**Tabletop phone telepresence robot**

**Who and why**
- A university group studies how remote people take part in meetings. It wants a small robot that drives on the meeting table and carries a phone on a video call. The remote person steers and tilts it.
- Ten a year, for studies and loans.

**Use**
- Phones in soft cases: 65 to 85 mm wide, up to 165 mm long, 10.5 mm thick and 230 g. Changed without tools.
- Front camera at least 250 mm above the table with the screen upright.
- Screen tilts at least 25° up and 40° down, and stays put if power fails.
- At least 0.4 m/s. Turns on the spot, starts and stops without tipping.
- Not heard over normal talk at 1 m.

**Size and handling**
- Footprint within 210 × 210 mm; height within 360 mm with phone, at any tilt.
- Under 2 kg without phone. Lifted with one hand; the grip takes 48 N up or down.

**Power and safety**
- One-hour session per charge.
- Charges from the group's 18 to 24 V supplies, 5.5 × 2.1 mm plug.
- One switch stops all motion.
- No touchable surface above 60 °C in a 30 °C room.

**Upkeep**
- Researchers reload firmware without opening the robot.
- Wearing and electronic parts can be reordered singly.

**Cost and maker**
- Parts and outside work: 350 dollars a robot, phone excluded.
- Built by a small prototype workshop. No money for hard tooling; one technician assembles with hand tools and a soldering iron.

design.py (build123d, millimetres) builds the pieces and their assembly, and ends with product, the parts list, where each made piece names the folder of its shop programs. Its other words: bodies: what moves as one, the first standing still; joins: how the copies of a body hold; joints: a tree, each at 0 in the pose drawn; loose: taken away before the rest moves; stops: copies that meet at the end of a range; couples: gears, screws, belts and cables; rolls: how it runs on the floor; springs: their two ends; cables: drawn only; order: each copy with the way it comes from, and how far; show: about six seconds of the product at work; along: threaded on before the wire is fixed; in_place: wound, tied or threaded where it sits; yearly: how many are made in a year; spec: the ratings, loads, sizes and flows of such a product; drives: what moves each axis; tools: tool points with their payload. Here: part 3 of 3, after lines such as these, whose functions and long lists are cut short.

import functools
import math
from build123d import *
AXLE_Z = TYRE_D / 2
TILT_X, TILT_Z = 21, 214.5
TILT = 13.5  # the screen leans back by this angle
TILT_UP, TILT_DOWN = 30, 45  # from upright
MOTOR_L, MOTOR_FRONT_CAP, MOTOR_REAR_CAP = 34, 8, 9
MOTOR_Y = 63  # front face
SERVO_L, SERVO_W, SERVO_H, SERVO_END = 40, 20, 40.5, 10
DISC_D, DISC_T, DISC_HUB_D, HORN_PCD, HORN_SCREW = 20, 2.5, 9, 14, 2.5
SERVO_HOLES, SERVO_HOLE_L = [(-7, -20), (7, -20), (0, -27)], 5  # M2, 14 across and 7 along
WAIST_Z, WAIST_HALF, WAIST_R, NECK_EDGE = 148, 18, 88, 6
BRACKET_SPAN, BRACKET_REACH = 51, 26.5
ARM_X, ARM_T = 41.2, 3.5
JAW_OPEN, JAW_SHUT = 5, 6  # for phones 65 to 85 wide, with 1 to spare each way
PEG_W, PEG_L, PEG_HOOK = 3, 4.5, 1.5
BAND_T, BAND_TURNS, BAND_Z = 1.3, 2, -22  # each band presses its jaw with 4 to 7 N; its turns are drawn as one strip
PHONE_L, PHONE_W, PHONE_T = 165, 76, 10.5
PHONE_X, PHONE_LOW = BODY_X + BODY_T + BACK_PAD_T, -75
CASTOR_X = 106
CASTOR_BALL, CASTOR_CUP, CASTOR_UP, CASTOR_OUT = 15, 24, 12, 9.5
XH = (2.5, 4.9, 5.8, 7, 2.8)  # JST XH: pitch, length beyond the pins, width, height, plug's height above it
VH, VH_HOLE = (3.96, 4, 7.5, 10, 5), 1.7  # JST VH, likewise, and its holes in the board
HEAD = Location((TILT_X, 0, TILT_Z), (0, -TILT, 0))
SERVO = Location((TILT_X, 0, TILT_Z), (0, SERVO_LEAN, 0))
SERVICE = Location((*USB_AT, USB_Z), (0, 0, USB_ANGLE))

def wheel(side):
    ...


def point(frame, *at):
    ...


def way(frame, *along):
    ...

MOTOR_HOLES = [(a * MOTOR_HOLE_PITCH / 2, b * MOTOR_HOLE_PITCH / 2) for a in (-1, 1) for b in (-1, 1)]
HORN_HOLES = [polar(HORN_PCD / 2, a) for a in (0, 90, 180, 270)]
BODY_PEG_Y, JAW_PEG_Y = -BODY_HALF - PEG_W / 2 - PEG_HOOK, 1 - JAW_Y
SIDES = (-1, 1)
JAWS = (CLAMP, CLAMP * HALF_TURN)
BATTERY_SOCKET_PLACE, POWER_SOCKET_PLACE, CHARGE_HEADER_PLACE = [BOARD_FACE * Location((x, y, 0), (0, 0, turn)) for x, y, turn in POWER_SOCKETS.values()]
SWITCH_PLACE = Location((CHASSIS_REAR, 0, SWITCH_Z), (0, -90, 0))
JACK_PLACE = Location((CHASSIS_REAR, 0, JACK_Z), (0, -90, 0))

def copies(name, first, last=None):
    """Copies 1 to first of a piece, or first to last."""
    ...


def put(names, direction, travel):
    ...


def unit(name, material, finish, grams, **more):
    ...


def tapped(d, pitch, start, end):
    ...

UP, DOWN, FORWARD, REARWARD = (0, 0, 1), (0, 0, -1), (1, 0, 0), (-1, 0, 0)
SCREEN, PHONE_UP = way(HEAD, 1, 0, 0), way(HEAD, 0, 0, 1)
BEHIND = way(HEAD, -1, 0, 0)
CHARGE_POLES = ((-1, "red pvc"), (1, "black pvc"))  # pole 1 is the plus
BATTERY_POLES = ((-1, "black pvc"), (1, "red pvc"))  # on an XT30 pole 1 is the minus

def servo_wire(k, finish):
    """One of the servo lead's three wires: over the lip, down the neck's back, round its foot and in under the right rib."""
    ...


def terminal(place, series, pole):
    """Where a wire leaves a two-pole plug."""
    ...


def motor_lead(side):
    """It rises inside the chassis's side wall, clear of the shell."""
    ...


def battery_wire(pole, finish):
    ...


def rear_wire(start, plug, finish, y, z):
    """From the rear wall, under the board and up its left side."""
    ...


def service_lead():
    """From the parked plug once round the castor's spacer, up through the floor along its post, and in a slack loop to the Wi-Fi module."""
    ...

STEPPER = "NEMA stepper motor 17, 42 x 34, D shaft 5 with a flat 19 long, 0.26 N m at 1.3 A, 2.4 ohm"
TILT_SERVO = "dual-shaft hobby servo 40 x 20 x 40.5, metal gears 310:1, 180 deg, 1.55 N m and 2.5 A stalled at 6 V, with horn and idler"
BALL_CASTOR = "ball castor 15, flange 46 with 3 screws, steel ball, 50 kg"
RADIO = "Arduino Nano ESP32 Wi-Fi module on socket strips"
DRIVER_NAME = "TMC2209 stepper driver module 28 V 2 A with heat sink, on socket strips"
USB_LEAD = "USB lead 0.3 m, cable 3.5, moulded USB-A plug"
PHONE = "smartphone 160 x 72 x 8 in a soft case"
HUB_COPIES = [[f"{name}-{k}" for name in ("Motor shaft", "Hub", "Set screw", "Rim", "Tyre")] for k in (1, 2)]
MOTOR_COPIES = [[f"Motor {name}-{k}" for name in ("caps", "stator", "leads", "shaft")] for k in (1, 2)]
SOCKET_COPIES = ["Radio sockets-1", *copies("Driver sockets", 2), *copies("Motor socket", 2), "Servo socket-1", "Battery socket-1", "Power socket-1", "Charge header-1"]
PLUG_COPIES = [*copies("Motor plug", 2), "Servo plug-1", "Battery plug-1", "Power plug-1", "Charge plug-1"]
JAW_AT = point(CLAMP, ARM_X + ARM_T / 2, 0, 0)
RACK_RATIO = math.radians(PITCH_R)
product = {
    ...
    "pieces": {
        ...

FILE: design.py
        "Motor caps": unit(STEPPER, "die-cast aluminium", "aluminium", 53.2, threads=[tapped(3, 0.5, (x, y, -MOTOR_FRONT_CAP), (x, y, 0)) for x, y in MOTOR_HOLES]),
        "Motor stator": unit(STEPPER, "laminated steel", "black paint", 162.6),
        "Motor shaft": unit(STEPPER, "stainless steel 303", "ground steel", 4.1),
        "Motor leads": unit(STEPPER, "copper wire in pvc", "red plastic", 0.2),
        "Servo case": unit(TILT_SERVO, "pa6, glass-filled", "black plastic", 56,
                           threads=[tapped(2, 0.4, (x, SERVO_H / 2, z), (x, SERVO_H / 2 - SERVO_HOLE_L, z)) for x, z in SERVO_HOLES] + [tapped(3, 0.5, (0, -BRACKET_SPAN / 2, 0), (0, 7.5 - BRACKET_SPAN / 2, 0))]),
        "Servo output": unit(TILT_SERVO, "aluminium", "aluminium", 4,
                             threads=[tapped(HORN_SCREW, 0.45, (x, BRACKET_SPAN / 2, z), (x, BRACKET_SPAN / 2 - DISC_T, z)) for x, z in HORN_HOLES] + [tapped(3, 0.5, (0, BRACKET_SPAN / 2, 0), (0, BRACKET_SPAN / 2 - 7.5, 0))]),
        "Servo idler": unit(TILT_SERVO, "aluminium", "aluminium", 2, threads=[tapped(HORN_SCREW, 0.45, (x, -BRACKET_SPAN / 2, z), (x, DISC_T - BRACKET_SPAN / 2, z)) for x, z in HORN_HOLES]),
        "Castor housing": unit(BALL_CASTOR, "zinc steel", "zinc steel", 47.4),
        "Castor ball": unit(BALL_CASTOR, "bearing steel", "chrome", 13.8),
        "Battery pack": unit("lithium-ion battery pack 3 x 18650, 11.1 V 2.6 Ah 5 A, with protection board, balancer and thermistor", "cells in pvc sleeve", "blue plastic", 150),
        "Main switch": {"bought": "SWITCH rocker", "finish": "black plastic"},
        "Charge socket": {"bought": "JACK 5.5x2.1"},
        "Socket nut": {"bought": "ISO4035 M8x1"},
        "Radio module": unit(RADIO, "FR4", "#10508c plastic", 5),
        "Radio sockets": unit(RADIO, "pbt, glass-filled", "black plastic", 2.5),  # the strips are bought apart and the module plugs into them
        "Driver module": unit(DRIVER_NAME, "FR4", "#1a3c9a plastic", 1.3),
        "Driver sink": unit(DRIVER_NAME, "aluminium", "aluminium", 0.9),
        "Driver sockets": unit(DRIVER_NAME, "pbt, glass-filled", "black plastic", 1.4),  # likewise
        "Motor socket": unit("JST XH socket B4B-XH-A, 3 A", "PA6", "white plastic", 0.4),
        "Motor plug": unit("JST XH plug XHP-4, 3 A", "PA6", "black plastic", 0.4),
        "Servo socket": unit("JST XH socket B3B-XH-A, 3 A", "PA6", "white plastic", 0.3),
        "Servo plug": unit("JST XH plug XHP-3, 3 A", "PA6", "black plastic", 0.3),
        "Power socket": unit("JST VH socket B2P-VH, 10 A", "PA6", "white plastic", 0.6),
        "Power plug": unit("JST VH plug VHR-2N, 10 A", "PA6", "black plastic", 0.7),
        "Battery socket": unit("XT30UPB-M board connector, 15 A", "PA6", "yellow plastic", 0.8),
        "Battery plug": unit("XT30U-F cable connector, 15 A", "PA6", "yellow plastic", 0.9),
        "Charge header": unit("JST XH socket B2B-XH-A, 3 A", "PA6", "white plastic", 0.2),
        "Charge plug": unit("JST XH plug XHP-2, 3 A", "PA6", "black plastic", 0.2),
        "USB-A shell": unit(USB_LEAD, "stainless steel 304", "nickel", 1.3),
        "USB-A grip": unit(USB_LEAD, "TPE", "black plastic", 4),
        "USB-C plug": unit("USB-C plug, moulded on the same lead", "TPE", "black plastic", 2.5),  # bought as one lead with the USB-A plug

        "Cable tie": unit("cable tie 2.5 x 100, nylon, 80 N", "pa66", "black plastic", 0.3, flexible=True),
        "Lead tie": unit("cable tie 3.6 x 140, nylon, 180 N", "pa66", "black plastic", 0.4, flexible=True),
        "Elastic band": unit("rubber band 1.3 x 1.3, knotted to a loop 13 across", "rubber", "#e0662c rubber", 0.2),
        "Phone case": unit(PHONE, "TPU", "#3f9573 plastic", 25, prop=True),
        "Phone": unit(PHONE, "glass", "#bdbbbb paint", 165, prop=True),
        "Insert": {"bought": "INSERT M3x5"},
        "Clinch nut": {"bought": "CLINCH M3"},
        "Dowel": {"bought": "ISO2338 3x10"},
        "Stop pin": {"bought": "ISO2338 2x10"},
        # Set, motor, web, horn and centre screws go in with a medium threadlocker
        "Set screw": {"bought": "ISO4026 M3x6", "finish": "blackened steel"},
        "Motor screw": {"bought": "ISO7045 M3x35"},  # they take the place of the motor's own case screws
        "Countersunk screw M3x10": {"bought": "ISO10642 M3x10"},
        "Clip screw": {"bought": "ISO10642 M3x8"},
        "Body screw": {"bought": "ISO10642 M3x8"},
        "Tail screw": {"bought": "ISO10642 M3x12"},
        "Web screw": {"bought": "ISO10642 M3x8"},
        "Web nut": {"bought": "ISO4032 M3"},
        "Neck screw": {"bought": "ISO4762 M3x12"},
        "Pan screw M3x8": {"bought": "ISO7045 M3x8"},
        "Board screw": {"bought": "ISO7045 M3x6"},
        "Castor screw": {"bought": "ISO7045 M3x16"},
        "Servo screw": {"bought": "ISO7045 M2x8"},
        "Horn screw": {"bought": "ISO7045 M2.5x5", "finish": "nickel"},
        "Centre screw": {"bought": "ISO7380 M3x6", "finish": "blackened steel"},
    },
    "bodies": {
        "base": ["Chassis-1"],
        "right wheel": HUB_COPIES[0],
        "left wheel": HUB_COPIES[1],
        "castor ball": ["Castor ball-1"],
        "head": ["Servo output-1", "Servo idler-1", "Tilt bracket-1", "Holder socket-1", "Holder back-1", "Holder body-1", "Phone rest-1", "Back pad-1", "Centre screw-2", "Dowel-3",
                 *copies("Horn screw", 8), *copies("Web screw", 2), *copies("Web nut", 2), *copies("Stop pin", 2), *copies("Insert", 24, 27), *copies("Elastic band", 2),
                 *copies("Countersunk screw M3x10", 5, 6), *copies("Body screw", 2)],
        "right jaw": ["Jaw-1", "Jaw pad-1"],
        "left jaw": ["Jaw-2", "Jaw pad-2"],
        "pinion": ["Jaw pinion-1"],
        "phone": ["Phone case-1", "Phone-1"],
    },
    "joins": [
        # The inserts are knurled, and melted into their holes with a hot iron
        *[[name, "Chassis-1", "press"] for name in copies("Insert", 15) + copies("Insert", 28, 29)],
        *[[name, "Shell-1", "press"] for name in copies("Insert", 16, 17)],
        *[[name, "Motor bridge-1", "press"] for name in copies("Insert", 18, 19)],
        *[[name, "Neck-1", "press"] for name in copies("Insert", 20, 23)],
        *[[name, "Holder body-1", "press"] for name in copies("Insert", 24, 25)],
        *[[name, "Phone rest-1", "press"] for name in copies("Insert", 26, 27)],
        *[[name, f"Motor bracket-{k}", "press"] for k in (1, 2) for name in copies("Clinch nut", 2 * k - 1, 2 * k)],
        *[[name, "Motor bridge-1", "glue"] for name in copies("Dowel", 2)],
        *[[name, "Controller board-1", "solder"] for name in SOCKET_COPIES],
        # Plugs hold by their contact springs and detents, and come out by hand
        *[[plug, socket, "press"] for plug, socket in zip(PLUG_COPIES, SOCKET_COPIES[3:])],
        ["USB-C plug-1", "Radio module-1", "press"],
        ["USB-A grip-1", "Plug clip-1", "press"],  # the clip's walls spring on the soft grip, which slides out by hand
        *[[f"Rim-{k}", f"Hub-{k}", "press"] for k in (1, 2)],  # the knurled hub is pressed in warm, up to its collar
        *[[f"Tyre-{k}", f"Rim-{k}", "overmould"] for k in (1, 2)],  # the silicone doesn't stick to the rim: it is locked by the dovetailed keys
        *[[f"Jaw pad-{k}", f"Jaw-{k}", "glue"] for k in (1, 2)],
        ["Dowel-3", "Holder back-1", "glue"],
        ["Cable tie-1", "Motor bridge-1", "tie"],
        ["Lead tie-1", "Chassis-1", "tie"],
        ["Main switch-1", "Chassis-1", "snap"],
        ["Holder back-1", "Holder socket-1", "snap"],
        ["Back pad-1", "Holder body-1", "glue"],
        ["Servo shim-1", "Neck-1", "glue"],
        ["Clamp pad-1", "Battery strap-1", "glue"],
    ],
    "joints": [
        {"name": "right wheel", "type": "hinge", "on": "base", "moves": "right wheel", "at": [0, -MOTOR_Y, AXLE_Z], "axis": [0, 1, 0]},
        {"name": "left wheel", "type": "hinge", "on": "base", "moves": "left wheel", "at": [0, MOTOR_Y, AXLE_Z], "axis": [0, 1, 0]},
        {"name": "castor", "type": "hinge", "on": "base", "moves": "castor ball", "at": [CASTOR_X, 0, CASTOR_BALL / 2], "axis": [0, 1, 0]},
        {"name": "tilt", "type": "hinge", "on": "base", "moves": "head", "at": [TILT_X, 0, TILT_Z], "axis": [0, 1, 0], "range": [TILT - TILT_UP, TILT + TILT_DOWN]},
        # The phone stands on the rest, gripped by the sprung jaws, which a hand eases apart to slide it out
        {"name": "phone", "type": "slide", "on": "head", "moves": "phone", "at": point(HEAD, PHONE_X, 0, 0), "axis": PHONE_UP, "range": [0, 100], "loose": True},
        {"name": "jaws", "type": "slide", "on": "head", "moves": "right jaw", "at": JAW_AT, "axis": [0, -1, 0], "range": [-JAW_SHUT, JAW_OPEN]},
        {"name": "pinion", "type": "hinge", "on": "head", "moves": "pinion", "at": JAW_AT, "axis": SCREEN},
        {"name": "left jaw", "type": "slide", "on": "head", "moves": "left jaw", "at": JAW_AT, "axis": [0, 1, 0], "range": [-JAW_SHUT, JAW_OPEN]},
    ],
    "stops": [{"joint": "jaws", "at": at, "between": ["Jaw-1", "Stop pin-1"]} for at in (-JAW_SHUT, JAW_OPEN)],
    "couples": [
        {"follows": "pinion", "drive": "jaws", "ratio": 1 / RACK_RATIO, "between": ["Jaw pinion-1", "Jaw-1"]},
        {"follows": "left jaw", "drive": "pinion", "ratio": RACK_RATIO, "between": ["Jaw-2", "Jaw pinion-1"]},
    ],
    "springs": [{"copy": f"Elastic band-{k + 1}", "from": ["head", point(JAWS[k], ARM_X + ARM_T / 2, BODY_PEG_Y + PEG_W / 2, BAND_Z)], "to": [body, point(JAWS[k], ARM_X + ARM_T / 2, JAW_PEG_Y - PEG_W / 2, BAND_Z)]}
                for k, body in enumerate(("right jaw", "left jaw"))],
    # Direct drive: 0.2 N m holding at 1 A a phase, half of it at speed. The servo's steady torque is a third of its stall.
    # The step rate is ramped at 1.5 m/s2, under half of what lifts the castor; a stop from full speed takes 0.3 s.
    "drives": [
        *[{"joint": name, "by": [f"Motor caps-{k}", f"Motor shaft-{k}"], "rated": 0.1, "peak": 0.2, "speed": 540} for k, name in ((1, "right wheel"), (2, "left wheel"))],
        {"joint": "tilt", "by": ["Servo case-1", "Servo output-1"], "rated": 0.5, "peak": 1.55, "speed": 60},
    ],
    "tools": [{"on": "Holder body-1", "at": point(HEAD, PHONE_X + PHONE_T / 2, 0, PHONE_LOW + PHONE_L / 2), "payload_kg": 0.23}],
    # It also steers and turns on the spot, by the difference of its wheels' speeds
    "rolls": {"along": [1, 0, 0], "wheels": [["right wheel", "Tyre-1"], ["left wheel", "Tyre-2"], ["castor", "Castor ball-1"]]},
    # Rails. 11.1 V, 3.5 A at the peak: pack (XT30 plug, plus on pole 2), 5 A fuse, main switch (VH plug); the switch is also the stop and cuts all three drives.
    #   Charge socket, 18 to 24 V from a plug-in supply (XH plug): a blocking diode, a 24 V surge clamp and a damping 47 uF electrolytic,
    #   then the board's LT3652 charger, 12.6 V and 1 A, into the pack through the fuse.
    #   6 V, 3 A: step-down converter on the controller board. 3.3 V, 20 mA: from the Wi-Fi module, for the drivers' logic.
    #   The Wi-Fi module is fed through a diode, so the service lead can't power the drives.
    # Right and left stepper: one TMC2209 each on 11.1 V, whose current the Wi-Fi module sets over their serial line: 1 A rms a phase in the ramps
    #   (a quarter of the time at most), 0.5 A while rolling, none at rest. That is 2.1 W a motor; at 9 K/W on its bracket it stays under 50 C.
    #   Four wires run to each XH plug; they are drawn as one sleeve
    # Tilt servo: 6 V, 2.5 A stalled, and a pulse from the Wi-Fi module, three wires to its XH plug; its potentiometer is inside it.
    # Service lead: from the Wi-Fi module's USB-C port through the floor to the parked USB-A plug. It is tied at the floor's slot, so no pull reaches the port;
    #   taken off its reel, it reaches 170 beyond the shell. The phone has its own cell and radio.
    "cables": [
        *[servo_wire(k, finish) for k, finish in ((-1, "white pvc"), (0, "red pvc"), (1, "black pvc"))],
        *[motor_lead(side) for side in SIDES],
        *[battery_wire(*pole) for pole in BATTERY_POLES],
        *[rear_wire(point(SWITCH_PLACE, pole * 3.5, 0, -17.1), terminal(POWER_SOCKET_PLACE, VH, pole), "red pvc", -2 * pole, 53) for pole in SIDES],
        *[rear_wire(point(JACK_PLACE, 0, -2 * pole, -13), terminal(CHARGE_HEADER_PLACE, XH, pole), finish, -2 * pole, 48) for pole, finish in CHARGE_POLES],
        service_lead(),
    ],
    "order": [
        {"put": ["Chassis-1"]},
        put(copies("Insert", 10), UP, 15),
        put(copies("Insert", 11, 15) + copies("Insert", 28, 29), DOWN, 10),
        put("Castor spacer-1", DOWN, 15),
        put(["Castor housing-1", "Castor ball-1"], DOWN, 25),
        put(copies("Castor screw", 3), DOWN, 25),
        put("Plug clip-1", DOWN, 15),
        put(copies("Clip screw", 2), DOWN, 20),
        put("Skid-1", DOWN, 15),
        put(copies("Pan screw M3x8", 9, 10), DOWN, 20),
        put("Charge socket-1", REARWARD, 20),
        put("Socket nut-1", FORWARD, 15),
        put("Main switch-1", REARWARD, 25),
        *[step for k, side in zip((1, 2), SIDES) for step in (
            {"group": f"drive {k}", "steps": [
                {"put": [f"Motor bracket-{k}"]},
                put(copies("Clinch nut", 2 * k - 1, 2 * k), UP, 10),
                put(MOTOR_COPIES[k - 1], (0, side, 0), 30),
                put(copies("Motor screw", 4 * k - 3, 4 * k), (0, -side, 0), 40)]},
            put(f"@drive {k}", UP, 65))],
        put(copies("Pan screw M3x8", 4), DOWN, 15),
        {"group": "bridge", "steps": [{"put": ["Motor bridge-1"]}, put(copies("Dowel", 2), UP, 15), put(copies("Insert", 18, 19), REARWARD, 10)]},
        put("@bridge", UP, 20),
        put(copies("Countersunk screw M3x10", 4), UP, 20),
        put("Battery pack-1", UP, 65),
        {"group": "strap", "steps": [{"put": ["Battery strap-1"]}, put("Clamp pad-1", DOWN, 10)]},
        put("@strap", UP, 45),
        put(copies("Pan screw M3x8", 7, 8), UP, 45),
        {"group": "controller", "steps": [
            {"put": ["Controller board-1"]},
            put(SOCKET_COPIES[3:], UP, 15),
            put(["Radio sockets-1", "Radio module-1"], UP, 20),
            *[put([f"Driver {name}-{k}" for name in ("sockets", "module", "sink")], UP, 20) for k in (1, 2)]]},
        put("@controller", UP, 30),
        put(copies("Board screw", 4), UP, 30),
        {"group": "neck", "steps": [
            {"put": ["Neck-1"]},
            put(copies("Insert", 20, 23), DOWN, 10),
            put("Servo shim-1", way(SERVO, 0, 0, 1), 25),
            put(["Servo case-1", "Servo output-1", "Servo idler-1"], way(SERVO, 0, 0, 1), 45),
            put(copies("Servo screw", 3), (0, 1, 0), 15)]},
        put("@neck", UP, 30),
        put(copies("Neck screw", 4), DOWN, 70),
        put(PLUG_COPIES, UP, 20),
        {"put": ["Cable tie-1"], "in_place": "tied"},  # the servo lead is drawn snug round the neck's foot, where the shell's slot passes over it
        put("USB-C plug-1", FORWARD, 30),  # it comes up through the floor's slot
        {"put": ["Lead tie-1"], "in_place": "tied"},  # then the spare lead is laid round the castor's spacer
        put(["USB-A grip-1", "USB-A shell-1"], way(SERVICE, -1, 0, 0), 40),
        {"group": "shell", "steps": [{"put": ["Shell-1"]}, put(copies("Insert", 16, 17), DOWN, 10)]},
        {"put": ["@shell"], "path": [[0, 0, 30], [170, 0, 0]]},
        put(copies("Tail screw", 2), REARWARD, 20),
        put(copies("Pan screw M3x8", 5, 6), DOWN, 15),
        {"group": "bracket", "steps": [{"put": ["Tilt bracket-1"]}, put("Holder socket-1", SCREEN, 15), put(copies("Web screw", 2), SCREEN, 15), put(copies("Web nut", 2), BEHIND, 10)]},
        put("@bracket", SCREEN, 40),
        put([*copies("Horn screw", 4), "Centre screw-1"], (0, -1, 0), 15),
        put([*copies("Horn screw", 5, 8), "Centre screw-2"], (0, 1, 0), 15),
        {"group": "back", "steps": [{"put": ["Holder back-1"]}, put("Dowel-3", SCREEN, 15)]},
        {"group": "rest", "steps": [{"put": ["Phone rest-1"]}, put(copies("Insert", 26, 27), BEHIND, 10)]},
        {"group": "clamp", "steps": [
            {"put": ["Holder body-1"]},
            put(copies("Insert", 24, 25), BEHIND, 10),
            put("Jaw-1", (0, -1, 0), 45),
            put("Jaw-2", (0, 1, 0), 45),
            put("Jaw pinion-1", BEHIND, 10),
            put(copies("Stop pin", 2), BEHIND, 10),
            put("@back", BEHIND, 15),
            put(copies("Body screw", 2), BEHIND, 15),
            put("@rest", SCREEN, 30),
            put(copies("Countersunk screw M3x10", 5, 6), BEHIND, 15),
            put("Back pad-1", SCREEN, 25),
            *[{"put": [f"Jaw pad-{k}"], "path": [[0, -side * 8, 0], list(way(HEAD, 20, 0, 0))]} for k, side in zip((1, 2), SIDES)],
            {"put": copies("Elastic band", 2), "in_place": "opened"}]},
        put("@clamp", PHONE_UP, 100),
        *[step for k, side in zip((1, 2), SIDES) for step in (
            {"group": f"wheel {k}", "steps": [{"put": [f"Rim-{k}"]}, {"put": [f"Tyre-{k}"], "in_place": "poured"}, put(f"Hub-{k}", (0, -side, 0), 15)]},
            put(f"@wheel {k}", (0, side, 0), 30),
            put(f"Set screw-{k}", way(wheel(side), -1, 0, 0), 14))],
        put(["Phone case-1", "Phone-1"], PHONE_UP, 100),
    ],
    "show": [
        {"move": {"roll": 160, "tilt": TILT}, "seconds": 1.5},
        {"move": {"tilt": TILT + TILT_DOWN}, "seconds": 1.2},
        {"move": {"tilt": TILT - TILT_UP}, "seconds": 1.6},
        {"move": {"roll": 0, "tilt": 0}, "seconds": 1.7},
    ],
    # The size leaves the phone out. The neck is a handle: it carries three times the robot's weight, lifted or pressed down by the hand round it. Under a free weight the robot leans back on its skid.
    "spec": {"grams": 1550, "size": [184, 186, 246], "volts": 11.1, "watts": 12, "run_hours": 1,
             "loads": [{"on": "Neck-1", "newtons": 48, "way": list(pull), "at": [-15, 0, WAIST_Z]} for pull in (UP, DOWN)]},
}
